**Hand-over note: visit to a tile-trade distributor**

They want a corded bench-top wet tile saw for floor layers and small contractors. It stands on the user's own bench or trestles. It sells in the middle of the market: buyers compare prices, but return a saw that cuts crooked. Plan for 3,000 a year.

**What it must cut**
- Takes 10 in (254 mm) diamond blades with a 5/8 in bore, and the 8 in blades users already own. Blade makers ask for 3,000 to 4,000 rpm.
- Tiles up to 12 mm thick: 20 in (508 mm) square ripped in one pass, and 14 in (356 mm) square cut corner to corner.
- Pavers 200 x 100 mm, up to 75 mm high, in one pass.
- Straight within 1 mm over a 14 in tile. Feeding takes no more than 20 N apart from the cutting itself. People lean on the work with about 200 N.

**Site conditions**
- 115 V, 60 Hz, from a single 15 A NEMA 5-15 outlet. Earth-leakage protection; no restart by itself after a power cut.
- Water on both faces of the blade, with at least 15 litres on board. Slurry gets everywhere. It is scraped out daily, and that must not upset the alignment.
- Ground out of level by up to 40 mm.
- Blades are changed on site with ordinary hand tools.

**Transport**
- Two people carry it, drained: 55 kg at most, and nothing may roll or swing loose.
- Packed size within 1,100 x 700 x 600 mm, with the mains cord coiled.

**Who makes it**
A power-tool and site-equipment maker with sawing, laser cutting, pressing, bending, welding, machining, moulding, coating and assembly. Its regular suppliers cover castings, forgings, extrusions, rubber, springs, plating, motors and electrical parts.

## Design

**What the tile sizes fix**

The longest cut is the 508 mm rip; a 356 mm tile is 503 mm from corner to corner. On its diagonal that tile also reaches 252 mm to each side of the blade. These figures settle the layout before anything else.

First, what moves? A travelling head would carry the motor, about 14 kg, and more than 20 kg in all. Bringing 20 kg to 0.3 m/s in half a second takes 12 N of the 20 N allowed. A rolling table with the largest tile is about 10 kg and takes 6 N. So the table rolls and the head stands still. A blade from below would put spindle and bearings in the slurry, so the blade hangs above.

A column in line behind the blade must stand clear of the ripped tile, 468 mm back. With the table parked in front, the saw is then 606 + 468 + 58 = 1,132 mm long, which is too much. A portal with a post on each side stops a 508 mm tile from being trimmed by a narrow strip. One column on the operator's left leaves the right side open. Its inner face stands 246 mm from the blade, so I relieve it by 9 mm at table height, which gives 255 mm.

**Where the motor can go**

A 15 A outlet allows about 1.1 kW: 1,100 W / (115 V x 0.75) = 12.8 A, with 0.75 assumed for efficiency times power factor. A motor of that size has a radius of 78 mm. On the blade shaft it would leave 127 - 78 - 6 = 43 mm of cut, against 75 mm asked. So a V-belt drives a slim spindle through equal pulleys, and the blade keeps the motor's 3,450 rpm. Torque is 1,100 / 361 = 3.0 N·m, or 24 N at the rim. The flanges are 62 mm across.

The motor sits almost exactly over the head's pivot, 2 mm forward, so its weight hardly loads the tilt. It slides 15 mm each way on its slotted foot for belt changing, drawn back by a screw. The spindle runs in sealed 6204 and 6203 bearings, 108 mm apart, in one aluminium housing bored in a single chucking.

The head swings from 3 degrees up to 15.5 down, which moves the spindle 73 mm and covers 8 in blades. A depth screw stops it at 2.4 degrees, with a 254 mm blade 6.5 mm below the table top and 2.5 mm above the groove floor. A knob then clamps the head to a slotted steel ear. At 3 N·m of hand torque an M10 stud pulls about 3 / (0.2 x 0.010) = 1,500 N. With friction of 0.15 at 82 mm, one face holds 18 N·m. I estimate the head to be nose-heavy by 11 N·m, still to be measured.

**Guiding the cut**

Two grooved rollers run on the upright edge of the left rail and alone set the line. Guiding on both rails would bind with any error in spacing, so the right side has flat PTFE rollers on the lying leg of its rail. The groove has 0.1 mm of play over a 191 mm roller spacing, or 0.2 mm over a 356 mm tile. The left rail is 30 x 30 x 5 mm stainless angle. With 200 N at the middle of its 836 mm span and hinged ends it sags about 0.8 mm and, being an angle, bows about 0.5 mm sideways. The right rail needs only to carry, and is 3 mm thick.

The table travels 639 mm. A 508 mm tile, 12 mm thick, starts 15 mm clear of the blade. A bracket hooks under the left rail with 0.5 mm of play, so a tile that overhangs to the right or the rear cannot tip the table. A spring clip catches the same bracket for carrying. A second bracket hooks under the right rail with the same play, and holds the table when a tile overhangs to the left.

**Water and electrics**

A submersible pump feeds a tee on the blade guard, and an elbow squirts on each blade face. The hoses are laid with no bend under 25 mm radius, so that they don't kink. The tray rests on the frame below the rails. With one bracket taken off it slides out sideways, and the rails stay bolted.

The pump plugs into a socket across the switched poles, so water and blade start together. A leakage-protected plug with no-volt release covers both shock and restart. The switch box has a sponge gasket and booted controls.

**Making 3,000 a year**

The frame is welded from sawn mild steel box tube with laser-cut plates, then powder coated. Threads and pivot holes that must line up are cut after welding. The column's relieved face is cast with 2 mm of stock, and is milled to size then too. The column is sand-cast steel with 7 mm walls: its tapered, relieved shape is awkward to fabricate, and cast steel can be welded to the frame after preheating.

The mounting plate and bearing housing are gravity die castings in A356, with draft and with stock on the machined seats. Table and blade guard are thinner and wider, and justify pressure dies. The tray is moulded in polypropylene, covers and switch box in ABS; all need even walls and draft. Shafts, flanges, pulleys and rollers are turned, with bore and running face cut in one chucking. Motor, pump, blade, belt, bearings, electrics, screw feet and fasteners are bought.

Assembly starts with the coated frame, then legs with their screw feet, rails, tray and pump. The table gets its mats, rollers and fence, goes onto the rails, and is locked down by its two brackets. The right one is passed in under the rail from behind the table, and bolted with a cranked ring spanner. The head is built on the bench: motor, guard, spindle, belt, switch box. It slides onto the pivot shaft, gets its circlip and knob, and the blade is aligned. The housing screws are reached from below for that. Hoses come last.

**Check against the hand-over note**

- Blades: met for 10 in and 8 in. Speed: 3,450 rpm by the motor's rating; to be tested.
- 508 mm rip and 356 mm diagonal: met past all rigid parts, with 255 mm at the column. A 508 mm tile ripped exactly in half has only 1 mm to spare there, which the cast and welded column could use up, so its relieved face is milled to size after welding; to be tested. Missed at the rear for large tiles: the pump hose and the mains cord pass through the tile's plane, and must be held aside. Clips must lead both, and the pump's cord that goes the same way in work, down the column's left side instead. The places of the clips, the hose's way back to the pump and the slack for the head's swing have still to be worked out.
- 75 mm pavers: met, as 84 mm pass under the body of the head's plate. But work reaching more than 135 mm to the left of the blade passes only up to about 60 mm high, beyond 141 mm only up to about 40 mm, and beyond 157 mm only up to 25 mm. The long end of a paver goes on the right.
- Straightness and feed force: to be tested. With 125 N on the PTFE rollers and friction of 0.1, their drag is 125 x 0.1 x 12/36 = 4 N.
- 200 N on the work: met between the rails, where the thinner right rail sags about 1.3 mm. The table stays down at the left corner of a diagonal tile too: 200 N there, 90 mm outside the left rail, gives 18 N·m, and the weight of table and tile holds only about 10 N·m, so the table alone would tip. The bracket under the right rail holds the other 8 N·m with 8 / 0.35 = 23 N. The pump stands well in from that rail, so its hose has sunk below the bracket's path where the two cross, and leaves just over the tray's rim. After scraping it must be set back in that place, as the bracket can catch the hose of a pump that stands nearer the rail. The pump's clip, still to come, must hold it there in work too. At the rear end of a 508 mm tile, 280 mm behind the rear roller, 200 N pulls on the left bracket with 200 x 280 / 141 = 400 N; to be tested. But nothing holds the tile itself down. The diagonal tile's left corner lies 51 mm beyond the table's edge, where 200 N lifts the tile with 10 N·m against about 7 N·m from its own weight. At that tile's right corner, 83 mm beyond the edge, it is 17 against 6 N·m, and at the rear end of the 508 mm tile, 158 mm beyond the table, 32 against 7 N·m. Missed at all such overhangs: a clamp at the fence, with a foot on each side of the cut, must hold the tile, and has still to be designed.
- Supply: an estimated 13 A with the pump; to be tested. Leakage protection and no restart: met by the plug.
- Water on both faces: provided; flow to be tested. Tray: met, about 22 litres to the brim. Cleaning without touching the rails: met.
- Uneven ground: met. The legs reach 52 mm, but in 13 mm steps, which alone would leave up to 6.5 mm to pack. So each leg has a screw foot with 13 mm of travel, one whole step. It is turned with a 13 mm spanner while the leg is let down.
- Blade change: met with a spanner and an 8 mm hexagon key, but cramped, as the guard lifts only 13 degrees.
- Mass: estimated at 49 kg; to be weighed. Packed size: met, about 980 x 600 x 535 mm with the hose.
- Nothing loose in carrying: met for table, head and guard, by the clip and the two knobs. Missed for the pump, which only stands in the tray, and has to be taken out or held. The tray needs a clip that grips it. How the clip holds without a hole in the tray's floor, and lets go for the daily scraping, has still to be worked out.
- Price: not costed.

There are three more weak spots. The head has no return spring, so the user must hold its handle while slackening the knob. A spring at the pivot must carry it, sized once the 11 N·m is measured; whether the knob then holds the head down in the cut is to be tested. The table meets its end stops without buffers, so the guiding rollers and their bearings take the blow. This stays open: rubber buffers must take it instead, sized for the loaded table. The pump socket has no flap, and is meant for the pump only. It needs a splash cover that also closes over the pump's plug. The cover's room above the belt guard, and the cord's way out of it, have still to be worked out.

Six needs are still missed, as the model below doesn't have the parts for them: the clips for hose and cords, the pump's clip, the tile's clamp, the spring at the pivot, the table's buffers and the socket's cover. I hold back its release until all of them are in.

design.py (build123d, millimetres) builds the pieces and their assembly, and ends with product, the parts list, where each made piece names the folder of its shop programs. Its other words: bodies: what moves as one, the first standing still; joins: how the copies of a body hold; joints: a tree, each at 0 in the pose drawn; after: joints that move first; stops: copies that meet at the end of a range; couples: gears, screws, belts and cables; cables: drawn only; order: each copy with the way it comes from, and how far; show: about six seconds of the product at work; bends: pressed aside as the other moves; in_place: wound, tied or threaded where it sits; limbs: a latch, tab or flap that bends as part of its piece; carries: the load of its use; yearly: how many are made in a year; spec: the ratings, loads, sizes and flows of such a product. Part 1 of 3:

FILE: design.py
"""Wet tile saw, 10 in, belt driven, with a rolling table. The operator stands at +x; the column is on the near side, -y."""
from math import atan2, cos, degrees, hypot, radians, sin, tan

from build123d import *


# Frame
FRAME_X, FRAME_Y = 433, 262  # half length over the cross tubes, half width
TUBE, CROSS_W, BEARER_H, TOP_TUBE, TUBE_WALL, TUBE_R = 40, 30, 25, 25, 2, 3
SIDE_LENGTH = 2 * (FRAME_X - CROSS_W)
BEARER_X, RUNNER_YS = -211, (-113, 198)
RUNNER_LENGTH = FRAME_X - CROSS_W - BEARER_X - CROSS_W / 2
POST, POST_LEAN, NEAR_POST_H, FAR_POST_H = 35, 7.5, 132, 168
LEG, LEG_H, LEG_STEP, WING_SCREW_Z, WING_SCREW_L, CHAIN_SCREW_Z = 30, 98, 13, 42, 50, 125
FOOT_RISE, FOOT_TOP, FOOT_HEX, PAD_D, PAD_T, LEG_PLATE_Z = 12, 35, 13, 25, 5, 3  # screw feet: the leg ends so far above the ground, and the screw stays below the wing screw
WELD_NUT_H, WELD_NUT_HOLE, PLUG_DEPTH, STEEL_PLATE, TAB, TAB_T = 6.5, 10.5, 12, 6, 30, 10  # DIN 929 M8
ROD, ROD_BEND, CARRY_REACH, CARRY_SEAT, CARRY_Y, CARRY_Z, CARRY_GRIP_Y, CARRY_GRIP_Z = 12, 18, 24, 15, 140, 18, 85, 80
# Column, about the head's pivot
PIVOT_X, PIVOT_Z, PIVOT_D, SPIGOT_D, SPIGOT_L = -365, 309, 25, 20, TUBE
COLUMN_W, COLUMN_TOP, COLUMN_FOOT, COLUMN_TOE, COLUMN_RAKE, COLUMN_WALL, COLUMN_PARTING = 58, 23, TUBE - PIVOT_Z, (75, -251), 23, 7, 32
COLUMN_PANELS = [[(-20, -80), (19, -80), (19, -130), (-54, -204), (-54, -158), (-46, -130), (-21, -95)],
                 [(-54, -219), (17, -145), (66, -260), (-54, -260)]]
THROAT, RELIEF_YS = 255, (-169, -111, -80, -68)  # blade to column, for a 14 in tile on its diagonal: the inner face is relieved at table height
TOP_TUBE_Y, TOP_TUBE_Z = -232, NEAR_POST_H - TOP_TUBE / 2
TOP_TUBE_LENGTH = FRAME_X - PIVOT_X - COLUMN_TOE[0] + (TOP_TUBE_Z - PIVOT_Z - COLUMN_TOE[1]) * tan(radians(COLUMN_RAKE))
CAP_T, CAP_L, CAP_DEEP, CAP_SHALLOW, BIG_WASHER_T = 3, 123, 79, 21, 3
HEAD_Y = -FRAME_Y + CAP_L + STEEL_PLATE  # the face of the ear that the head is clamped to
LOCK_R, LOCK_ANGLE, LOCK_SLOT, LOCK_WASHER_T, HEAD_UP, HEAD_DOWN, HEAD_CUTTING = 82, -27, 11.5, 0.9, 3, 15.5, 2.4
LOCK = (LOCK_R * cos(radians(LOCK_ANGLE)), LOCK_R * sin(radians(LOCK_ANGLE)))
LUG_X, DEPTH_TAB, DEPTH_TAB_X, DEPTH_Z, DEPTH_SCREW_L = 32, (22, 18), 2, -34, 40  # depth stop: a screw behind the ear meets the plate's lug
KNOB_D, KNOB_H, KNOB_SKIRT, KNOB_STUD, KNOB_WALL = 52, 42, 22, 55, 3
# Rails and tray
RAIL, NEAR_RAIL_T, FAR_RAIL_T, RAIL_BOLT_X, RAIL_BOLT_Y = 30, 5, 3, FRAME_X - TAB / 2, -16.5
NEAR_RAIL, FAR_RAIL = (0, -135.5, 126), (0, 234, 149)  # the outside corner of each angle
CLIP_T, CLIP_W, CLIP_Z, CLIP_SCREW_XS = 0.8, 16, 14, (394, 404)
CLIP_LEG, CLIP_LEAF, CLIP_CATCH, CLIP_NOSE, CLIP_TAB, CLIP_ROOT, CLIP_LIFT = -21, -34.5, -46, -21, (-68, -37), -12, 12.5
TRAY_Y, TRAY_L, TRAY_W, TRAY_H, TRAY_WALL, TRAY_RIM, TRAY_LIP = 25, 854, 446, 70, 3, 10, 8
SUMP, SUMP_SIZE, SUMP_DEPTH, DIAMOND, DRAIN, DRAIN_D = (-327, 98), (92, 116), 9, (185, 120), (275, 0), 25
RAMP_X, RAMP_Y, RAMP_SLOPE = 250, 120, 10
KEEPER_T, KEEPER_W, KEEPER_REACH, KEEPER_TOP, TRAY_SCREW_L = 3, 40, 29, 50, 16  # the bracket that keeps the tray in
PUMP = (190, 100, TUBE + TRAY_WALL)  # so far in that its hose passes below the far retainer
CORD_XS, CORD_Y, CORD_Z, CORD_R = (-270, 290), 285, 3, 20  # the pump's cord lies behind the saw in two wide turns
# Table, about the front end of its blade groove
CUT_Y, TABLE_X, TABLE_Z = 24, 452, 205
TABLE_NEAR, TABLE_FAR, TABLE_REAR, TONGUE_X, TONGUE_NEAR, TONGUE_FAR = -201, 169, -250, -350, -84, 53
TABLE_TOP, TABLE_RIM, MAT_T, GROOVE_W, GROOVE_Z = -1, -9, 3, 7, -9
SKIRT_NEAR, SKIRT_NOTCH, SKIRT_FAR, SKIRT_Z, SEAT_DEPTH = -192, -142, 161, -44, 15
DRAIN_XS, STUD_PITCH = (-175, -75, 25, 125), 12
ROLLER_D, ROLLER_ROOT, ROLLER_W, ROLLER_Z, SLEEVE_D, SLEEVE_COLLAR = 36, 28, 14, -35, 12, 22
NEAR_ROLLER_XS, FAR_ROLLER_XS = (-228, -37), (-200, -70)
NEAR_ROLLER_Y = NEAR_RAIL[1] - NEAR_RAIL_T / 2 - CUT_Y
TRAVEL = TABLE_X + NEAR_ROLLER_XS[0] + FRAME_X - ROLLER_D / 2
FENCE_T, FENCE_TOP, FENCE_W, FENCE_BOLT_YS, TICK_PITCH, TABLE_BOLT_Z = 3, 12, 17, (-110, -37, 37, 110), 5, -21
RETAINER_T, RETAINER_X, RETAINER_L, RETAINER_BOLT_XS, RETAINER_GAP, WINDOW_X = 2, -137, 100, (-39, 39), 0.5, 37
FAR_RETAINER_L, FAR_RETAINER_REACH, FAR_RETAINER_BOLT_XS = 60, 30, (-20, 20)
# Mounting plate, about the pivot on its near face
PLATE_REAR, PLATE_FRONT, PLATE_BOTTOM, DECK, HUMP, PLATE_W, HUMP_W, PLATE_WALL, PLATE_DRAFT = -92, 273, -19, 20, 60, 129, 114, 5, 1.5
PLATE_CLEAR, PLATE_STEP = -6, 116  # ahead of the pivot the lower edge clears all that passes under the flanges
PLATE_EDGE = [(PLATE_REAR, PLATE_BOTTOM), (16, PLATE_BOTTOM), (29, PLATE_CLEAR), (186, PLATE_CLEAR), (192, 26)]
GRIP_D, GRIP_ROOT, GRIP, GRIP_YS = 20, (PLATE_FRONT, 55), (305, 71), (11, 101)
SPINDLE, MOTOR, SHAFT_HEIGHT = (227, 26), (2, DECK + 88.9), 88.9  # 3-1/2 in shaft height
MOTOR_FACE, MOTOR_R, FOOT_L, FOOT_W, FOOT_T, FOOT_Y, MOTOR_SLIDE = 2, 78, 165, 90, 3, 59, 15
MOTOR_BOLTS = [(MOTOR[0] + x, FOOT_Y + y) for x in (-60, 60) for y in (-32, 32)]  # a saw motor's foot, set at the drive end to order
ADJUSTER_T, ADJUSTER_W, ADJUSTER_X, ADJUSTER_Z, ADJUSTER_SCREW_L = 3, 28, -60, 3, 60
ADJUSTER_HOOK = MOTOR[0] + FOOT_L / 2 + ADJUSTER_T / 2
BRACKET_BOLTS = [(140, 36), (170, 36)]
GUARD_PIVOT, GUARD_UP, GUARD_SHAFT_D, COLLAR_AF, GUARD_BOSS, GUARD_BOSS_Y = (81, DECK), 13, 16, 22, 13, 105
GUARD_PIN_R, GUARD_PIN_ANGLE, GUARD_PIN_D, GUARD_PIN_L = 23, -25, 10, 35
MOTOR_GLAND = (89, -46, -31)  # under the terminal box
COVER_R, COVER_L, COVER_WALL, COVER_Z, COVER_SCREW_Z, COVER_SCREWS = 84, 83, 2.5, -161, -8, (78, 198, 318)
# Spindle, along its axis from the middle of the blade; the pulley end is negative
ARBOR, KEY, KEY_L = 15.875, 4.76, 25  # 5/8 in arbor and NEMA motor shaft, 3/16 in key
FIT, TIGHT = 0.025, 0.012  # off a shaft that runs; off a K7 bearing seat
BLADE_D, BLADE_T, FLANGE_D, OUTER_FLANGE_T, BLADE_NUT_H, ARBOR_END, THREAD_START = 254, 1.6, 62, 7, 13.9, 23.5, 3
KEY_SOCKET, KEY_SOCKET_L = 8, 10  # an 8 mm hexagon key in the arbor's end holds the spindle against the spanner
BIG_BEARING, SMALL_BEARING, ROLLER_BEARING = (20, 28.6, 47, 14), (17, 24.4, 40, 12), (8, 12.5, 22, 7)  # bore, inner ring, outside, width
BIG_BEARING_Z, SMALL_BEARING_Z, SHAFT_D, SHAFT_END = -38, -145, 24, -194
HOUSING_W, HOUSING_TOP, HOUSING_LEDGE, HOUSING_R, HOUSING_BLOCK, HOUSING_NOSE = 74, 28, -16, 28, (-147, -53), -20
HOUSING_BOLT_X, HOUSING_BOLT_YS, HOUSING_SCREW_L, STRAP_T, STRAP_W = 31, (-129, -71), 55, 2, 16
PULLEY_D, PULLEY_L, PULLEY_HUB, PULLEY_Y, SET_SCREW_Z, GROOVE_AT, BELT_W, BELT_H, BELT_ANGLE = 66, 30, 36, -139, 6, 21, 13, 8, 17  # A section
BELT_SPAN = hypot(SPINDLE[0] - MOTOR[0], SPINDLE[1] - MOTOR[1])
BELT_SLOPE = degrees(atan2(SPINDLE[1] - MOTOR[1], SPINDLE[0] - MOTOR[0]))
BELT_GUARD_R, BELT_GUARD_L, BELT_GUARD_H, BELT_GUARD_WALL, BELT_GUARD_Z = 43, 253, 59, 3, 4
BRACKET_T, BRACKET_H, BRACKET_XS, BELT_SCREW_Z, BELT_SCREWS = 4, 20, (-180, -42), 13, [(-166, 1), (-95, 1), (-130, -1)]
# Blade guard, about the middle of the blade
GUARD_W, GUARD_EDGE, GUARD_TOP, GUARD_HEEL, GUARD_CREASE, HOOD_R, HOOD_H = 38, 13, 138, -32, 59, 50, 21
GUARD_FAR, GUARD_BEVEL = 32, 54  # the outer wall stands so far off that the blade can leave the arbor inside it
GUARD_SIDES = {1: GUARD_W / 2, -1: GUARD_FAR}
HINGE = (GUARD_PIVOT[0] - SPINDLE[0], GUARD_PIVOT[1] - SPINDLE[1])
NOZZLE, NOZZLE_H, TEE, TEE_H, FLAP_X, FLAP_T = (-14, 64), 5, (-101, 66), 4, HINGE[0] - 13.5, 3
BRUSH_X, BRUSH_Y, BRUSH_SCREW_XS, BRUSH_T = 110, 22, (-28, 12), 2
HOSE_CLIP, HOSE_CLIP_WAY = (-91, 108.5, 0), (-59, 42, 0)
FLAP, FLAP_CORNER, FLAP_HOLE = [(-13, 9), (-13, -28), (-45, -45), (-45, -116), (45, -116), (45, -45), (13, -28), (13, 9)], 8, 4.5
# Switch box, about the middle of its rear bottom edge
BOX, BOX_W, BOX_H, BOX_WALL, BOX_SLANT = (150, 52, HUMP + 7), 82, 75, 2.5, [(55, 75), (104, 26)]
GASKET_T, GASKET_GAP, GASKET_W, PANEL_FOOT, PANEL_FOOT_W = 2, 1.4, 4, (113, 0, 1), 16  # sponge tape under the panel, and the foot that holds its front down
BOX_SCREWS, EARTH, PANEL_SCREWS = [(x, y) for x in (25, 85) for y in (-24, 24)], (55, 0), [(8, -30), (8, 30)]
SOCKET, SOCKET_BODY, GLAND_ZS, SWITCH_Y, BREAKER_Y, TOGGLE_Z, TOGGLE_THROW = (29, 55), 24, (50, 19), -16, 22, 8, 12
SOCKET_GASKET, GLAND_ELBOW = 1, (30, 0, 14)

PITCH = {3: 0.5, 4: 0.7, 5: 0.8, 6: 1, 8: 1.25, 10: 1.5}
WASHERS = {6: (6.4, 12, 1.6), 8: (8.4, 16, 1.6), 10: (10.5, 20, 2)}
RIBBED_WASHER, WAVE_WASHER = (8.2, 16, 1.4), (5.3, 10, 0.5)  # drawn pressed flat: they lock the short M8 bolts, and follow the creep of plastic under M5 screws
HEXAGONS = {6: (10, 4), 8: (13, 5.3), 10: (16, 6.4)}
X, Y, Z = Vector(1, 0, 0), Vector(0, 1, 0), Vector(0, 0, 1)
ON, UNDER = (Align.CENTER, Align.CENTER, Align.MIN), (Align.CENTER, Align.CENTER, Align.MAX)
CUT = Mode.SUBTRACT


def slope(angle):
    return tan(radians(angle))


def at(point, z, x=None):
    return Location(Plane(point, x_dir=x, z_dir=z))


def outline(points, radii=0):
    """A face through the points, with a radius at each corner."""
    radii = radii if isinstance(radii, list) else [radii] * len(points)
    face = Face(Wire.make_polygon(points))
    face = face if face.normal_at().Z > 0 else Face(Wire.make_polygon(points[::-1]))
    for point, r in zip(points, radii):
        if r:
            face = face.fillet_2d(r, [face.vertices().sort_by_distance(point)[0]])
    return face


def rectangle(x0, x1, y0, y1, r=0):
    return outline([(x0, y0), (x1, y0), (x1, y1), (x0, y1)], r)


def inset(face, by):
    return Face(face.outer_wire().offset_2d(-by))


def disc(d, centre=(0, 0)):
    return Face(Wire.make_circle(d / 2, Plane(centre)))


def drafted(face, z0, z1, angle):
    """A prism that has this face at z0 and narrows toward z1."""
    solid = Solid.extrude_taper(face, Z * abs(z1 - z0), angle) if angle else Solid.extrude(face, Z * abs(z1 - z0))
    return Pos(0, 0, z0) * (solid if z1 > z0 else solid.mirror(Plane.XY))


def across(face, y0, y1):
    """A side view (x, z), drawn out from y0 to y1."""
    return Solid.extrude(Plane.XZ.offset(-y0) * face, Y * (y1 - y0))


def strip(points, t, radii):
    """The section of a bent strip, from the corners and radii of its middle line."""
    with BuildSketch() as section:
        for side in (Side.LEFT, Side.RIGHT):
            with BuildLine():
                FilletPolyline(points, radius=radii)
                offset(amount=t / 2, side=side)
            make_face()
    return section.face()


def turned(points):
    """A round piece about z, from its (radius, z) section."""
    with BuildPart() as piece:
        with BuildSketch(Plane.XZ):
            add(outline(points))
        revolve(axis=Axis.Z)
    return piece.part


def ring(bore, outside, length):
    return turned([(bore / 2, 0), (outside / 2, 0), (outside / 2, length), (bore / 2, length)])


def hole(point, along, d, depth, **more):
    return {"at": Vector(point), "along": Vector(along).normalized(), "d": d, "depth": depth, **more}


def tapped(point, along, m, depth):
    return hole(point, along, round(m - PITCH[m], 1), depth + 2 * PITCH[m], tap=m, tap_depth=depth)


def drill(holes):
    """Cuts the holes in the part that is being built."""
    for size, depth in (("d", "depth"), ("ream", "depth"), ("tap", "tap_depth")):
        if tools := [Solid.make_cylinder(h[size] / 2, h[depth] + 1, Plane(h["at"] - h["along"], z_dir=h["along"])) for h in holes if size in h]:
            add(tools, mode=CUT)


def plate(face, t, holes=()):
    with BuildPart() as piece:
        extrude(face, t, dir=Z)
        drill(holes)
    return piece.part


def tube(w, h, length, start=0, end=0, holes=()):
    """Box tube along z from 0, its ends sawn at these angles about x."""
    with BuildPart() as piece:
        with BuildSketch(Plane.XY.offset(-h)):
            RectangleRounded(w, h, TUBE_R)
            RectangleRounded(w - 2 * TUBE_WALL, h - 2 * TUBE_WALL, TUBE_R - TUBE_WALL, mode=CUT)
        extrude(amount=length + 2 * h)
        split(bisect_by=Plane.XY.rotated((start, 0, 0)))
        split(bisect_by=Plane(Z * length).rotated((end, 0, 0)), keep=Keep.BOTTOM)
        drill(holes)
    return piece.part


# ---- Frame
CROSS_TUBE_HOLES = [hole((CROSS_W / 2, CARRY_Z - TUBE / 2, FRAME_Y + y), -X, ROD + 0.1, 4) for y in (-CARRY_Y, CARRY_Y)]
SIDE_TUBE_HOLES = [hole((TUBE / 2, 0, SIDE_LENGTH / 2), -X, WELD_NUT_HOLE, 4)]  # takes the tray screw's nut on the far side, and vents the near tube
POST_HOLES = [hole((0, -POST / 2, WING_SCREW_Z), Y, WELD_NUT_HOLE, 4)]
FAR_POST_HOLES = POST_HOLES + [hole((0, POST / 2, CHAIN_SCREW_Z), -Y, 3.3, 4)]
LEG_HOLES = [hole((0, -LEG / 2, WING_SCREW_Z - FOOT_RISE + k * LEG_STEP), Y, 9, 4) for k in range(5)]  # the wing screw passes one and presses the far wall
TAB_HOLES = [tapped((0, 0, TAB_T), -Z, 8, TAB_T + 3)]
LEG_PLATE_HOLES = [tapped((0, 0, TAB_T), -Z, 10, TAB_T + 3)]
COLUMN_HOLES = [hole((0, 0, TUBE), -Z, SPIGOT_D - 0.4, SPIGOT_L + 3, ream=SPIGOT_D)]
EAR_HOLES = [hole((0, 0, 0), Z, PIVOT_D - 0.4, STEEL_PLATE + 3, ream=PIVOT_D)]
CARRY_PATH = [(-CARRY_SEAT, -CARRY_Y, 0), (CARRY_REACH, -CARRY_Y, 0), (CARRY_REACH, -CARRY_GRIP_Y, CARRY_GRIP_Z - CARRY_Z)]
CARRY_PATH += [(x, -y, z) for x, y, z in CARRY_PATH[::-1]]


def post_face(z, inner=1):
    """A point on a post's inner (1) or outer (0) face: how far in from the frame's side, and how high."""
    return inner * POST / cos(radians(POST_LEAN)) + z * slope(POST_LEAN), z


def post_length(height):
    return height / cos(radians(POST_LEAN))


def make_side_tube():
    return tube(TUBE, TUBE, SIDE_LENGTH, holes=SIDE_TUBE_HOLES)


def make_cross_tube():
    return tube(CROSS_W, TUBE, 2 * FRAME_Y, holes=CROSS_TUBE_HOLES)


def make_bearer():
    return tube(CROSS_W, BEARER_H, 2 * (FRAME_Y - TUBE))


def make_runner():
    return tube(CROSS_W, BEARER_H, RUNNER_LENGTH)


def make_top_tube():
    return tube(TOP_TUBE, TOP_TUBE, TOP_TUBE_LENGTH, start=-COLUMN_RAKE)


def make_near_post():
    return tube(POST, POST, post_length(NEAR_POST_H), POST_LEAN, POST_LEAN, POST_HOLES)


def make_far_post():
    return tube(POST, POST, post_length(FAR_POST_H), POST_LEAN, POST_LEAN, FAR_POST_HOLES)


def make_leg():
    return tube(LEG, LEG, LEG_H, POST_LEAN, holes=LEG_HOLES)


def make_leg_plate(holes=LEG_PLATE_HOLES):
    """Welded into the leg's lower end, for the screw foot."""
    half = LEG / 2 - TUBE_WALL
    return plate(rectangle(-half, half, -half, half, TUBE_R - TUBE_WALL), TAB_T, holes)


def make_near_stop():
    return plate(outline([post_face(5), (44, 5), (124, 91), (124, 176), (76, 176), (76, 125), post_face(125)], [0, 0, 20, 4, 8, 3, 0]), STEEL_PLATE)


def make_far_stop():
    points = [post_face(2), (50, 2), (60, 14), (65, 59), (90, 92), (90, 176), (62, 176), post_face(FAR_POST_H)]
    return plate(outline(points, [0, 4, 4, 20, 20, 6, 3, 0]), STEEL_PLATE)


def make_wing():
    return plate(outline([post_face(120, 0), post_face(FAR_POST_H, 0), (4, 175), (-18, 120)], [0, 0, 6, 6]), STEEL_PLATE)


def make_rail_tab(holes=TAB_HOLES):
    return plate(rectangle(-TAB / 2, TAB / 2, -TAB / 2, TAB / 2, 2), TAB_T, holes)


def make_carry_handle():
    with BuildPart() as handle:
        with BuildLine():
            corners, start = [Vector(p) for p in CARRY_PATH], Vector(CARRY_PATH[0])
            for a, b, c in zip(corners, corners[1:], corners[2:]):
                lead = ROD_BEND * slope((b - a).get_angle(c - b) / 2)
                straight = Line(start, b - (b - a).normalized() * lead)
                start = TangentArc(straight @ 1, b + (c - b).normalized() * lead, tangent=b - a) @ 1
            Line(start, corners[-1])
        with BuildSketch(Plane(CARRY_PATH[0], z_dir=X)):
            Circle(ROD / 2)
        sweep()
    return handle.part

def make_column(holes=COLUMN_HOLES):
    half, (toe_x, toe_y) = COLUMN_W / 2, COLUMN_TOE
    side = outline([(-63, COLUMN_FOOT), (toe_x, COLUMN_FOOT), COLUMN_TOE, (half, toe_y + (toe_x - half) / slope(COLUMN_RAKE)),
                    (half, COLUMN_TOP), (-half, COLUMN_TOP), (-half, -90), (-55, -127), (-63, -159)], [6, 6, 40, 150, 6, 6, 25, 60, 100])
    with BuildPart() as column:
        add([drafted(side, COLUMN_PARTING, z, 1) for z in (0, TUBE)])
        fillet(column.edges().group_by(Axis.Z)[-1], 4)
        below_head = (inset(side, COLUMN_WALL + 6) & rectangle(-100, 100, COLUMN_FOOT, -COLUMN_TOP - 6)).face()
        room = drafted(inset(below_head, -6), 0, COLUMN_PARTING - 2, 2)
        add(room.fillet(3, room.edges().group_by(Axis.Z)[-1]), mode=CUT)
        for panel in COLUMN_PANELS:
            add([drafted(outline(panel, 4), TUBE, TUBE - 2, 15), drafted(inset(inset(outline(panel), 10), -3), TUBE, TUBE - 4, 15)], mode=CUT)
        relief = THROAT - (CUT_Y + FRAME_Y - TUBE)
        extrude(Plane.YZ * outline(list(zip(RELIEF_YS, (0, relief, relief, 0)))), 100, both=True, mode=CUT)
        drill(holes)
    return column.part


def cap_side(top):
    """A side of the cap, from the ear to the near face."""
    with BuildSketch() as side:
        add(outline([(0, top), (0, -CAP_SHALLOW), (CAP_L - TUBE + 3, -CAP_DEEP), (CAP_L, -CAP_DEEP), (CAP_L, top)]))
        with Locations((CAP_L / 2 - 2, 0)), GridLocations(40, 0, 3, 1):
            SlotOverall(16, 4, mode=CUT)
        with Locations((CAP_L - TUBE / 2, -36)), GridLocations(20, 0, 2, 1):  # plug welds
            SlotOverall(11, 5, rotation=90, mode=CUT)
    return side.face()


def make_column_cap():
    half, top = (COLUMN_W + CAP_T) / 2, COLUMN_TOP + CAP_T / 2
    with BuildPart() as cap:
        extrude(strip([(-half - CAP_T / 2, top), (half, top), (half, -CAP_DEEP)], CAP_T, 1.5 * CAP_T), CAP_L, dir=Z)
        extrude(Plane.ZY.offset(-COLUMN_W) * cap_side(2 * top), 2 * COLUMN_W, dir=-X, mode=Mode.INTERSECT)
    return cap.part


def make_cheek():
    return plate(cap_side(COLUMN_TOP), CAP_T)  # welded to the cap, as the brake cannot fold so deep a channel

def make_ear(holes=EAR_HOLES):
    half, top, play = COLUMN_W / 2 + CAP_T, COLUMN_TOP + CAP_T, degrees((LOCK_SLOT - 10) / 2 / LOCK_R)
    with BuildPart() as ear:
        with BuildSketch():
            add(outline([(-half, top), (half, top), (106, -30), (64, -86), (-half, -CAP_SHALLOW - 5)], [6, 6, 22, 22, 6]))
            SlotArc(Edge.make_circle(LOCK_R, start_angle=LOCK_ANGLE - HEAD_DOWN + play, end_angle=LOCK_ANGLE + HEAD_UP - play), LOCK_SLOT, mode=CUT)
        extrude(amount=STEEL_PLATE)
        drill(holes)
    return ear.part


def make_depth_tab(holes=TAB_HOLES):
    w, h = DEPTH_TAB
    return plate(rectangle(-w / 2, w / 2, -h / 2, h / 2, 1), TAB_T, holes)


# ---- Rails and tray
RAIL_HALF = FRAME_X - 1
FAR_RAIL_HOLES = [hole((x, RAIL_BOLT_Y, 0), Z, 10, 7) for x in (-RAIL_BOLT_X, RAIL_BOLT_X)]  # oversize, to align the rails
NEAR_RAIL_HOLES = [*FAR_RAIL_HOLES, hole((-300, 0, 14), -Y, 9, 7), *[hole((x, RAIL_BOLT_Y, 0), Z, 5, 7) for x in (-383, -363, -343)],
                   *[hole((x, 0, CLIP_Z), -Y, 4.5, 7) for x in CLIP_SCREW_XS]]


def rail(t, holes):
    with BuildPart() as angle:
        extrude(Plane.YZ * outline([(0, 0), (0, RAIL), (-t, RAIL), (-t, t), (-RAIL, t), (-RAIL, 0)]), RAIL_HALF, both=True)
        drill(holes)
    return angle.part


def make_far_rail():
    """The flat rollers run on its lying leg, with the whole width of their treads."""
    return rail(FAR_RAIL_T, FAR_RAIL_HOLES)


def make_near_rail():
    """The grooved rollers run on its upright leg; it is the stouter, as it guides the cut."""
    return rail(NEAR_RAIL_T, NEAR_RAIL_HOLES)


def make_spring_clip():
    """Its origin is its front screw. The nose rides into the retainer's window and holds with a square face, until the tab is pulled."""
    root = -CLIP_T / 2
    line = [(5, root), (CLIP_LEG, root), (CLIP_LEG, CLIP_LEAF), (CLIP_CATCH, CLIP_LEAF), (CLIP_CATCH, CLIP_NOSE), CLIP_TAB]
    with BuildPart() as clip:
        extrude(strip(line, CLIP_T, 4.5 * CLIP_T), CLIP_W / 2, both=True)
        drill([hole((x - CLIP_SCREW_XS[1], 0, 0), -Y, 4.5, 2) for x in CLIP_SCREW_XS])
    return clip.part


def make_tray_bracket():
    """Its origin is its wing screw. It lies on the side tube and stands behind the tray, and comes off with the screw."""
    mid, step = KEEPER_T / 2, (TUBE + KEEPER_T) / 2
    with BuildPart() as bracket:
        section = strip([(mid, -TUBE / 2 + TUBE_R), (mid, step), (-KEEPER_REACH, step), (-KEEPER_REACH, KEEPER_TOP)], KEEPER_T, 1.5 * KEEPER_T)
        extrude(Plane.YZ * section, KEEPER_W / 2, both=True)
        with BuildSketch(Plane.XZ):
            Circle(9 / 2)
        extrude(amount=-KEEPER_T, mode=CUT)
    return bracket.part


def basin(wall):
    """All that lies inside the tray's outer skin (wall 0), or inside its inner skin."""
    x, y = TRAY_L / 2 - TRAY_RIM, TRAY_W / 2 - TRAY_RIM
    with BuildPart() as room:
        add(drafted(inset(rectangle(-x, x, -y, y, 26), wall) if wall else rectangle(-x, x, -y, y, 26), TRAY_H, wall, 4))
        fillet(room.edges().group_by(Axis.Z)[0], 12 - wall)
        for end, side in ((-1, -1), (1, -1), (1, 1)):  # the corners drain toward the middle
            ramp = drafted(rectangle(-200, 240, *sorted((side * (RAMP_Y - 18 - wall), side * 300))), -50, wall, 20)
            add(Pos(end * RAMP_X) * Rot(0, -end * RAMP_SLOPE, 0) * Pos((end - 1) * 20) * ramp, mode=CUT)
        a, b = SUMP_SIZE[0] / 2 - wall / 3, SUMP_SIZE[1] / 2 - wall / 3
        add(Pos(SUMP) * drafted(rectangle(-a + wall / 3, a - wall / 3, -b + wall / 3, b - wall / 3, 10 - wall * 2 / 3), wall, wall - SUMP_DEPTH, 20))
        diamond = outline([(DIAMOND[0], 0), (0, DIAMOND[1]), (-DIAMOND[0], 0), (0, -DIAMOND[1])], 14)
        add(drafted(diamond if wall else inset(diamond, 2), wall, wall + 6, 30), mode=CUT)
    return room.part


def tray_skirt():
    """The rim and all that lies under it."""
    return drafted(rectangle(-TRAY_L / 2, TRAY_L / 2, -TRAY_W / 2, TRAY_W / 2, 36), TRAY_H - TRAY_LIP, TRAY_H, 3)


def make_tray():
    with BuildPart() as tray:
        add(tray_skirt())
        fillet(tray.edges().group_by(Axis.Z)[-1], 4)
        add(drafted(inset(rectangle(-TRAY_L / 2, TRAY_L / 2, -TRAY_W / 2, TRAY_W / 2, 36), TRAY_WALL), TRAY_H - TRAY_LIP, TRAY_H - TRAY_WALL, 3), mode=CUT)
        add(basin(0))
        add(basin(TRAY_WALL), mode=CUT)
        add(drafted(disc(5), 6, -SUMP_DEPTH, 1))  # stub of the sprue
        drill([hole((*DRAIN, TRAY_WALL), -Z, DRAIN_D, TRAY_WALL)])
    return tray.part


# ---- Table
TABLE_OUTLINE = [(0, TABLE_NEAR), (0, TABLE_FAR), (TABLE_REAR, TABLE_FAR), (TONGUE_X, TONGUE_FAR), (TONGUE_X, TONGUE_NEAR), (TABLE_REAR, TABLE_NEAR)]
TABLE_SEATS = [*[((x, SKIRT_NOTCH, ROLLER_Z), Y) for x in NEAR_ROLLER_XS], *[((x, SKIRT_FAR, ROLLER_Z), -Y) for x in FAR_ROLLER_XS],
               *[((0, y, TABLE_BOLT_Z), -X) for y in FENCE_BOLT_YS], *[((RETAINER_X + x, SKIRT_NEAR, TABLE_BOLT_Z), Y) for x in RETAINER_BOLT_XS],
               *[((RETAINER_X + x, SKIRT_FAR, TABLE_BOLT_Z), -Y) for x in FAR_RETAINER_BOLT_XS]]
TABLE_HOLES = [tapped(point, way, 8, SEAT_DEPTH + 3) for point, way in TABLE_SEATS]
SPACER_L = SKIRT_NOTCH - NEAR_ROLLER_Y - ROLLER_BEARING[3] / 2
ROLLER_SEAT = ROLLER_BEARING[2] + 0.03  # room for retaining compound
ROLLER_GROOVE = NEAR_RAIL_T + 0.1
GROOVE_ROLLER = [(9, -7), (17.5, -7), (18, -6.5), (ROLLER_D / 2, -4), (ROLLER_ROOT / 2, -ROLLER_GROOVE / 2), (ROLLER_ROOT / 2, ROLLER_GROOVE / 2), (ROLLER_D / 2, 4),
                 (18, 6.5), (17.5, 7), (11.4, 7), (ROLLER_SEAT / 2, 6.6), (ROLLER_SEAT / 2, -3.5), (9, -3.5)]
FLAT_ROLLER = [(SLEEVE_D / 2, 0), (17, 0), (ROLLER_D / 2, 1), (ROLLER_D / 2, ROLLER_W - 1), (17, ROLLER_W), (SLEEVE_D / 2, ROLLER_W)]
SPACER = [(4.1, 0), (6, 0), (6, SPACER_L), (4.1, SPACER_L)]
SLEEVE_L = SLEEVE_COLLAR + ROLLER_W + 0.4
SLEEVE = [(4.1, 0), (8, 0), (8, SLEEVE_COLLAR), (SLEEVE_D / 2 - 0.05, SLEEVE_COLLAR), (SLEEVE_D / 2 - 0.05, SLEEVE_L), (4.1, SLEEVE_L)]
TICKS = [(y, 8 if y % (2 * TICK_PITCH) == 0 else 5) for y in range(-195, TABLE_FAR + 5, TICK_PITCH) if abs(y) > TICK_PITCH]  # place, length


def mat_outline(side):
    edge, tongue, lane = *((TABLE_NEAR + 5, TONGUE_NEAR + 4) if side < 0 else (TABLE_FAR - 5, TONGUE_FAR - 8)), side * (GROOVE_W / 2 + 3)
    return outline([(-4, lane), (-4, edge), (TABLE_REAR + 4, edge), (TABLE_REAR + 4, tongue), (TONGUE_X + 14, tongue), (TONGUE_X + 14, lane)], 3)


def blade_groove():
    return drafted(rectangle(TONGUE_X - 5, 5, -GROOVE_W / 2, GROOVE_W / 2), TABLE_TOP, GROOVE_Z, 3)


def boss_outline(z, top):
    return outline([(-8.5, top), (-7.5, z - 8), (7.5, z - 8), (8.5, top)], [0, 7, 7, 0])


def core_pin(point, way):
    return at(point, way) * drafted(disc(6.5), 0, SEAT_DEPTH, 1.5)


def make_table(holes=TABLE_HOLES):
    top, under = outline(TABLE_OUTLINE, 6), -MAT_T - 3
    windows = [outline([(-326, edge), (TABLE_REAR - 2, edge), (TABLE_REAR - 2, edge + side * 87)], 3) for side, edge in ((-1, TONGUE_NEAR - 1), (1, TONGUE_FAR - 3))]
    near, notch, far = SKIRT_NEAR + 0.5, SKIRT_NOTCH + 0.5, SKIRT_FAR - 0.5
    skirt = outline([(-0.5, notch), (-0.5, 133), (-45, 133), (-45, far), (-217, far), (-217, 133), (-245, 133), (-245, notch),
                     (-206, notch), (-206, near), (-62, near), (-62, notch)], [5.5, 5.5, 2, 5.5, 5.5, 2, 5.5, 5.5, 2, 5.5, 5.5, 2])
    with BuildPart() as table:
        add(drafted(top, TABLE_TOP, TABLE_RIM, 2))
        add(drafted(inset(top, 3.5), TABLE_RIM, under, 4), mode=CUT)
        for window in windows:
            add(drafted(inset(window, -3.5), under, TABLE_RIM, 3))
            add(drafted(window, TABLE_RIM, TABLE_TOP, 4), mode=CUT)
        add(drafted(skirt, under, SKIRT_Z, 1) - drafted(inset(skirt, 4), SKIRT_Z, under, 1.5))
        for rib in (rectangle(-243, -3, -75, -71), rectangle(-243, -3, 71, 75), rectangle(-139, -135, near + 2, far - 2)):
            add(drafted(rib, under, under - 16, 2))
        add(drafted(rectangle(TONGUE_X + 1, -1, -GROOVE_W / 2 - 3.5, GROOVE_W / 2 + 3.5), under, GROOVE_Z - 3, 3))
        seats = [(Plane((x, y, 0), x_dir=way, z_dir=Z).location, z) for (x, y, z), way in TABLE_SEATS]  # bosses, cored from above
        add([seat * (Solid.extrude(Plane.YZ * boss_outline(z, under), X * SEAT_DEPTH) & drafted(rectangle(-9, SEAT_DEPTH, -12, 12), under, z - 9, 1.5)) for seat, z in seats])
        add([seat * drafted(rectangle(4, SEAT_DEPTH - 3.5, -5, 5, 1.5), -MAT_T, z + 7.5, 2) for seat, z in seats] + [core_pin(*seat) for seat in TABLE_SEATS], mode=CUT)
        add([blade_groove(), *[drafted(inset(mat_outline(side), -0.5), TABLE_TOP, -MAT_T, 5) for side in (-1, 1)]], mode=CUT)
        drill(holes)
    return table.part


def make_mat(side):
    face = mat_outline(side)
    width, tongue = (-TABLE_NEAR, -TONGUE_NEAR) if side < 0 else (TABLE_FAR, TONGUE_FAR - 4)
    drains = [((TABLE_REAR, side * 13), (TABLE_REAR, side * (tongue - 11)))]
    for x in DRAIN_XS:
        start, end = max(14, x + 15), min(width - 13, x - TABLE_REAR - 12)
        drains += [((x - start, side * start), (x - end, side * end))] * (end > start + 10)
    lanes, field = [Edge.make_line(*d) for d in drains], inset(face, 4.5)
    studs = [(-10 - i * STUD_PITCH, side * (14 + j * STUD_PITCH)) for i in range(28) for j in range(16)]
    studs = [p for p in studs if field.is_inside(p) and min(lane.distance_to(p) for lane in lanes) > 7]
    with BuildPart() as mat:
        with BuildSketch(Plane.XY.offset(-MAT_T)):
            add(face)
            for lane in lanes:
                SlotCenterPoint(lane @ 0.5, lane @ 1, 5, mode=CUT)
        extrude(amount=MAT_T - 0.8)
        add([Solid.make_box(5.5, 5.5, 0.8, Plane((x, y - 3.9, -0.8), x_dir=X + Y, z_dir=Z)) for x, y in studs])
    return mat.part


def make_near_mat():
    return make_mat(-1)


def make_far_mat():
    return make_mat(1)


def make_groove_roller():
    return turned(GROOVE_ROLLER)


def make_flat_roller():
    return turned(FLAT_ROLLER)


def make_spacer():
    return turned(SPACER)


def make_sleeve():
    return turned(SLEEVE)


def make_fence(ticks=TICKS):
    mid, top, near, far, bottom = FENCE_T / 2, FENCE_TOP - FENCE_T / 2, TABLE_NEAR + 3, TABLE_FAR + 8, -39
    with BuildPart() as fence:
        add(across(strip([(mid, bottom), (mid, top), (FENCE_W, top)], FENCE_T, 1.5 * FENCE_T), near, far))
        with BuildSketch(Plane.YZ):
            add([rectangle(near - 9, SKIRT_NOTCH, bottom - 9, -6, 3), rectangle(128, far + 9, bottom - 9, -6, 3)])
            with Locations([(y, TABLE_BOLT_Z + 3) for y in FENCE_BOLT_YS]):
                SlotOverall(16, 9, rotation=90)
            SlotOverall(46, GROOVE_W + 1, rotation=90)
        extrude(amount=FENCE_W, mode=CUT)
        if ticks:
            add([Solid.make_box(length, 0.3, 0.3, Plane((2 * FENCE_T + 0.5, y - 0.15, FENCE_TOP - 0.3))) for y, length in ticks], mode=CUT)
    return fence.part


def make_retainer():
    """Its origin lies between its bolts; the foot hooks under the near rail."""
    mid, foot = -RETAINER_T / 2, NEAR_RAIL[2] - RETAINER_GAP - RETAINER_T / 2 - TABLE_Z - TABLE_BOLT_Z
    with BuildPart() as retainer:
        extrude(Plane.YZ * strip([(mid, 11), (mid, foot), (14, foot)], RETAINER_T, 1.5 * RETAINER_T), RETAINER_L / 2, both=True)
        with BuildSketch(Plane.XZ):
            with Locations([(x, 0) for x in RETAINER_BOLT_XS]):
                Circle(4.5)
            with Locations((WINDOW_X, NEAR_RAIL[2] + CLIP_Z - TABLE_Z - TABLE_BOLT_Z)):
                RectangleRounded(18, CLIP_W + 2, 1)
        extrude(amount=RETAINER_T, mode=CUT)
    return retainer.part


def make_far_retainer():
    """Its origin lies between its bolts; the foot reaches out under the far rail."""
    mid, foot = RETAINER_T / 2, FAR_RAIL[2] - RETAINER_GAP - RETAINER_T / 2 - TABLE_Z - TABLE_BOLT_Z
    with BuildPart() as retainer:
        extrude(Plane.YZ * strip([(mid, 11), (mid, foot), (FAR_RETAINER_REACH, foot)], RETAINER_T, 1.5 * RETAINER_T), FAR_RETAINER_L / 2, both=True)
        drill([hole((x, 0, 0), Y, 9, RETAINER_T + 1) for x in FAR_RETAINER_BOLT_XS])
    return retainer.part


# ---- Head
SPINDLE_Y = CUT_Y - HEAD_Y  # the blade's plane, from the plate's near face
HOUSING_BOLTS = [(SPINDLE[0] + x, SPINDLE_Y + y) for y in HOUSING_BOLT_YS for x in (-HOUSING_BOLT_X, HOUSING_BOLT_X)]
HOUSING_SEAT, SEAT_PAD, SEAT_TOP = SPINDLE[1] + HOUSING_TOP, 12, HUMP + 5
BOX_BOSSES = [(BOX[0] + x, BOX[1] + y, BOX[2] + rise) for (x, y), rise in [*[(p, 0) for p in BOX_SCREWS], (EARTH, 4)]]
FOOT_BOSS = Vector(BOX) + Vector(PANEL_FOOT)
PIN = (GUARD_PIVOT[0] + GUARD_PIN_R * cos(radians(GUARD_PIN_ANGLE)), GUARD_PIVOT[1] + GUARD_PIN_R * sin(radians(GUARD_PIN_ANGLE)))
LUG_SEAT = Vector(LUG_X + (PLATE_CLEAR - DEPTH_Z + 2) * slope(PLATE_DRAFT), DEPTH_Z - 2)
DEPTH_TIP = LUG_SEAT.rotate(Axis.Z, -HEAD_CUTTING).X  # set for the 254 mm blade
PLATE_NEAR_HOLES = [hole((0, 0, 0), Y, PIVOT_D - 0.4, PLATE_W + 2, ream=PIVOT_D), tapped((LOCK[0], 0, LOCK[1]), Y, 10, 20),
                    *[tapped((x, 0, z), Y, 8, 17) for x, z in BRACKET_BOLTS]]
PLATE_FAR_HOLES = [tapped((GUARD_PIVOT[0], PLATE_W, GUARD_PIVOT[1]), -Y, 10, 17), hole((PIN[0], PLATE_W, PIN[1]), -Y, GUARD_PIN_D, 19)]
PLATE_UNDER_HOLES = [hole((x, y, DECK - PLATE_WALL), Z, 9, 7) for x, y in MOTOR_BOLTS]
PLATE_JIG_HOLES = [*[tapped(p, -Z, 5, p[2] - HUMP + 7) for p in BOX_BOSSES], hole((PLATE_REAR, FOOT_Y, ADJUSTER_Z), X, 6.6, 8), tapped(FOOT_BOSS, -Z, 4, 9),
                   *[tapped((x, y, SEAT_TOP), -Z, 6, SEAT_TOP - HOUSING_SEAT + 2) for x, y in HOUSING_BOLTS]]  # the housing is screwed on and aligned from below
PIVOT_START, PIVOT_CLIP = 2.5, HEAD_Y + FRAME_Y + PLATE_W + 1.5  # both with room for the scatter of the cast and welded column
PIVOT_END = PIVOT_CLIP + 4.5
PIVOT_SHAFT = [(0, PIVOT_START), (9.5, PIVOT_START), (SPIGOT_D / 2 - FIT, PIVOT_START + 0.5), (SPIGOT_D / 2 - FIT, SPIGOT_L), (12, SPIGOT_L), (PIVOT_D / 2 - FIT, SPIGOT_L + 0.5),
               (PIVOT_D / 2 - FIT, PIVOT_CLIP), (11.95, PIVOT_CLIP), (11.95, PIVOT_CLIP + 1.3), (PIVOT_D / 2 - FIT, PIVOT_CLIP + 1.3),  # DIN 471 groove
               (PIVOT_D / 2 - FIT, PIVOT_END - 0.5), (12, PIVOT_END), (0, PIVOT_END)]
PIVOT_HOLE = tapped((0, 0, PIVOT_START), Z, 10, 26)

COLLAR_L = SPINDLE_Y - GUARD_W / 2 - PLATE_W
GUARD_SHAFT_END = SPINDLE_Y + GUARD_FAR - PLATE_W - 1
GUARD_SHAFT = [(0, -15), (4, -15), (5, -14), (5, -3), (3.8, -3), (3.8, 0), (14, 0), (14, COLLAR_L), (GUARD_SHAFT_D / 2 - 0.05, COLLAR_L),
               (GUARD_SHAFT_D / 2 - 0.05, GUARD_SHAFT_END - 0.5), (7.5, GUARD_SHAFT_END), (0, GUARD_SHAFT_END)]
GUARD_SHAFT_HOLE = tapped((0, 0, GUARD_SHAFT_END), -Z, 10, 24)
ADJUSTER_HOLES = [hole((ADJUSTER_X, 0, ADJUSTER_Z - DECK), X, 8, ADJUSTER_T + 3)]  # DIN 929 M6
COVER_HOLES = [hole((COVER_R * cos(radians(a)), COVER_R * sin(radians(a)), COVER_SCREW_Z), (-cos(radians(a)), -sin(radians(a)), 0), 5.5, 5) for a in COVER_SCREWS]


def plate_plan(wall):
    """The plate seen from above, with stock on both side faces; or the room inside it."""
    near, far, narrow, front = wall * 1.3 - 3, PLATE_W + 2.5 - wall * 1.4, HUMP_W - wall, PLATE_FRONT + 10
    points = [(PLATE_REAR + wall, near), (front, near), (front, narrow), (PLATE_STEP + 12 - wall / 2, narrow), (PLATE_STEP - wall / 2, far), (PLATE_REAR + wall, far)]
    return drafted(outline(points, [9 - wall, 0, 0, 4 + wall, 9 - wall, 9 - wall]), PLATE_BOTTOM, HUMP + 1, PLATE_DRAFT)


def plate_room():
    """The hollow under the plate."""
    front, roof, deck = PLATE_FRONT - PLATE_WALL, HUMP - PLATE_WALL, DECK - PLATE_WALL
    side = outline([(-100, -40), (-100, deck), (108, deck), (137, roof), (front - 1, roof), (front + 1, -40)], [0, 0, 15, 5, 2, 0])
    room = (plate_plan(PLATE_WALL) & across(side, -10, 140)).solid()
    return room.fillet(1.8, [e for e in room.edges() if e.bounding_box().min.Z > deck - 0.1])


def spindle_arches():
    return [across(disc(2 * r, SPINDLE), y, y + 12) for y, r in ((-5, 12), (HUMP_W - 10, HOUSING_R + 1))]


def adjuster_channel():
    """Goes through the deck; a bridge at its front end carries the adjuster's hook."""
    half = ADJUSTER_W / 2 + 1.5
    return drafted(rectangle(ADJUSTER_X - MOTOR_SLIDE - 2, ADJUSTER_HOOK + MOTOR_SLIDE + 3, FOOT_Y - half, FOOT_Y + half, 2), DECK + 2, DECK - 2 * ADJUSTER_T, 3)

def plate_casting():
    side = outline([*PLATE_EDGE, (PLATE_FRONT - 1, SPINDLE[1]), GRIP_ROOT, (PLATE_FRONT - 5, HUMP), (135, HUMP), (106, DECK), (PLATE_REAR, DECK)],
                   [0] * 8 + [10, 10, 0])
    lug = outline([(LUG_X, PLATE_CLEAR), (LUG_X + 40 * slope(PLATE_DRAFT), PLATE_CLEAR - 40), (LOCK[0] + 10, LOCK[1] - 24), (97, PLATE_CLEAR)], [0, 5, 16, 0])
    with BuildPart() as casting:
        add(plate_plan(0) & across(side, -10, 140))
        for y in GRIP_YS:
            root, tip = Vector(GRIP_ROOT[0], y, GRIP_ROOT[1]), Vector(GRIP[0], y, GRIP[1])
            add(Solid.make_cylinder(GRIP_D / 2 - 1, 2 * (tip - root).length - 8, Plane(tip, z_dir=root - tip)))
            add(at(tip, Y, Z) * Solid.make_sphere(GRIP_D / 2, angle1=-90 * (y == GRIP_YS[0]), angle2=90 * (y == GRIP_YS[1])))
        add(Solid.make_cylinder(GRIP_D / 2, GRIP_YS[1] - GRIP_YS[0], Plane((GRIP[0], GRIP_YS[0], GRIP[1]), x_dir=Z, z_dir=Y)))
        add(plate_room(), mode=CUT)
        pads = [(-19, 99, 1, 17, DECK - 5, PLATE_BOTTOM), (-19, 19, 112, 127, DECK, PLATE_BOTTOM), (68, 113, GUARD_BOSS_Y - 1, 130, HUMP, PLATE_BOTTOM),
                (72, 109, FOOT_Y - 21, FOOT_Y + 21, DECK - 5, 9), (130, 184, 1, 14, 52, 25), (181, 188, 1, 111, HUMP, 0)]  # bosses, bridge and cross rib
        for x0, x1, y0, y1, top, bottom in pads:
            add(drafted(rectangle(x0, x1, y0, y1, 2), top + 4, bottom, PLATE_DRAFT) & plate_plan(0) & across(side, -10, 140))
        add(drafted(rectangle(0, 120, (PLATE_CLEAR - PLATE_BOTTOM) * slope(PLATE_DRAFT) - 3, 16), PLATE_CLEAR, -60, PLATE_DRAFT) & across(lug, -10, 20))
        add(drafted(rectangle(GUARD_PIVOT[0] - GUARD_BOSS, GUARD_PIVOT[0] + GUARD_BOSS, GUARD_BOSS_Y, 140, 2), DECK, DECK + GUARD_BOSS, 3) & plate_plan(0))
        for point in HOUSING_BOLTS:
            add([drafted(disc(SEAT_PAD, point), HUMP - PLATE_WALL, HOUSING_SEAT - 1, 3), drafted(disc(SEAT_PAD + 1, point), HUMP, SEAT_TOP, 3)])
        for x, y, z in BOX_BOSSES:
            add(drafted(disc(12, (x, y)), HUMP, z, 3))
        add(drafted(disc(20, BOX_BOSSES[-1][:2]), HUMP, BOX[2], 3))  # shuts the box's floor round the earth boss
        add(drafted(disc(9.5, (FOOT_BOSS.X, FOOT_BOSS.Y)), HUMP, FOOT_BOSS.Z, 3))
        add(spindle_arches(), mode=CUT)
        add(adjuster_channel(), mode=CUT)
    return casting.part


def make_mounting_plate():
    with BuildPart() as piece:
        add(plate_casting())
        split(bisect_by=Plane.ZX)
        split(bisect_by=Plane.ZX.offset(PLATE_W), keep=Keep.BOTTOM)
        with Locations([(x, y, HOUSING_SEAT) for x, y in HOUSING_BOLTS]):
            Cylinder(SEAT_PAD / 2 + 1, 3, align=UNDER, mode=CUT)
        drill(PLATE_NEAR_HOLES + PLATE_FAR_HOLES + PLATE_UNDER_HOLES + PLATE_JIG_HOLES)
    return piece.part


def make_pivot_shaft():
    with BuildPart() as shaft:
        add(turned(PIVOT_SHAFT))
        drill([PIVOT_HOLE])
    return shaft.part


def make_pivot_washer():
    return ring(10.5, 48, BIG_WASHER_T)


def make_guard_shaft():
    with BuildPart() as shaft:
        add(turned(GUARD_SHAFT))
        with BuildSketch():
            RegularPolygon(COLLAR_AF / 2, 6, major_radius=False)
        extrude(amount=GUARD_SHAFT_END, both=True, mode=Mode.INTERSECT)
        drill([GUARD_SHAFT_HOLE])
    return shaft.part


def knob_grip():
    lobes = [((KNOB_D / 2 + 3, KNOB_D / 2 - 6)[k % 2], radians(90 + 36 * k)) for k in range(10)]
    return outline([(r * cos(a), r * sin(a)) for r, a in lobes], [6, 10] * 5)


def make_knob(stud=True):
    """Moulded over the head of a hexagon bolt; it bears on z = 0."""
    head = KNOB_H - KNOB_WALL - HEXAGONS[10][1]
    with BuildPart() as knob:
        add(drafted(knob_grip(), KNOB_SKIRT, KNOB_H, 2))
        fillet(knob.edges().group_by(Axis.Z)[-1], 4)
        add(drafted(inset(knob_grip(), KNOB_WALL), KNOB_SKIRT, KNOB_H - KNOB_WALL, 2), mode=CUT)
        add(turned([(0, 0), (8.8, 0), (9.4, head - 6), (11.5, head - 2), (11.8, KNOB_H - 1), (0, KNOB_H - 1)]))
        if stud:
            add(knob_stud(), mode=CUT)
    return knob.part


def knob_stud():
    return Pos(0, 0, KNOB_H - KNOB_WALL - HEXAGONS[10][1]) * hex_bolt(10, KNOB_STUD)


def make_adjuster(holes=ADJUSTER_HOLES):
    """Lies under the motor's foot and hooks over its front edge."""
    mid, leg, hook = -1.5 * ADJUSTER_T, ADJUSTER_X + ADJUSTER_T / 2, ADJUSTER_HOOK
    with BuildPart() as clip:
        add(across(strip([(leg, ADJUSTER_Z - DECK - 9), (leg, mid), (hook, mid), (hook, 14)], ADJUSTER_T, 1.5 * ADJUSTER_T), -ADJUSTER_W / 2, ADJUSTER_W / 2))
        drill(holes)
    return clip.part


def cover_outline():
    with BuildSketch() as section:
        add(Rot(0, 0, 120) * disc(2 * COVER_R))
        add(Rot(0, 0, 120) * outline([(55, -50), (123, -30), (123, 30), (55, 50)], [0, 22, 22, 0]))
        fillet([v for v in section.vertices() if Vector(v).length < COVER_R + 1], 15)
    return section.face()


def cup(face, depth, wall, radius):
    """A moulded cover that is open at z = 0, less its room."""
    sign = depth / abs(depth)
    solids = [drafted(inset(face, w) if w else face, 0, depth - sign * w, 1) for w in (0, wall)]
    return [s.fillet(radius - w, s.edges().group_by(Axis.Z)[-1 if depth > 0 else 0]) for s, w in zip(solids, (0, wall))]


def make_fan_cover(holes=COVER_HOLES):
    skin, room = cup(cover_outline(), -COVER_L, COVER_WALL, 7)
    with BuildPart() as cover:
        add(skin - room)
        with BuildSketch(Plane.XY.offset(-COVER_L)):  # air inlet
            for r in (26, 38, 50, 62):
                for a in range(0, 360, 60):
                    SlotArc(Edge.make_circle(r, start_angle=a + 300 / r, end_angle=a + 60 - 300 / r), 6)
        extrude(amount=COVER_WALL, mode=CUT)
        drill(holes)
    return cover.part


# ---- Spindle and belt drive
BIG_END, SMALL_END, FLANGE_Z = BIG_BEARING_Z + BIG_BEARING[3], SMALL_BEARING_Z + SMALL_BEARING[3], -BLADE_T / 2
BLADE_SHAFT = [(0, SHAFT_END), (7, SHAFT_END), ((ARBOR - FIT) / 2, SHAFT_END + 1), ((ARBOR - FIT) / 2, SMALL_BEARING_Z - 2), (8.505, SMALL_BEARING_Z - 1),
               (8.505, SMALL_END), (SHAFT_D / 2, SMALL_END), (SHAFT_D / 2, BIG_BEARING_Z), (10.005, BIG_BEARING_Z), (10.005, BIG_END - 1.5), (9.5, BIG_END - 0.5),
               ((ARBOR - FIT) / 2, BIG_END - 0.5), ((ARBOR - FIT) / 2, THREAD_START), (ARBOR / 2, THREAD_START), (ARBOR / 2, ARBOR_END - 1.5),
               (6.4, ARBOR_END), (0, ARBOR_END)]  # k6 bearing seats
KEY_Z, KEY_R = PULLEY_Y - CUT_Y - PULLEY_L / 2, 5.2  # middle of the key; from the axis to the floor of its seat
KEY_SOCKET_HOLE = hole((0, 0, ARBOR_END), -Z, KEY_SOCKET + 0.2, KEY_SOCKET_L + 3)
KEYWAY = (KEY + 0.06, KEY_R + KEY + 0.3)  # width; from the axis to its roof
INNER_FLANGE = [(ARBOR / 2, BIG_END), (13.5, BIG_END), (13.5, -17), (30, -17), (FLANGE_D / 2, -16), (FLANGE_D / 2, FLANGE_Z), (23, FLANGE_Z), (22, FLANGE_Z - 1), (ARBOR / 2, FLANGE_Z - 1)]
OUTER_FLANGE = [(ARBOR / 2, 1), (22, 1), (23, 0), (FLANGE_D / 2, 0), (FLANGE_D / 2, 3), (16, OUTER_FLANGE_T), (ARBOR / 2, OUTER_FLANGE_T)]
SMALL_SEAT, BIG_SEAT = [(bearing[2] - TIGHT) / 2 for bearing in (SMALL_BEARING, BIG_BEARING)]
HOUSING_BORE = [(BIG_SEAT, HOUSING_NOSE), (BIG_SEAT, BIG_BEARING_Z), (SMALL_SEAT + 0.5, BIG_BEARING_Z), (SMALL_SEAT + 0.5, SMALL_END + 4),
                (SMALL_SEAT, SMALL_END + 2), (SMALL_SEAT, HOUSING_BLOCK[0] - 1)]  # relieved, so the small bearing passes freely to its seat
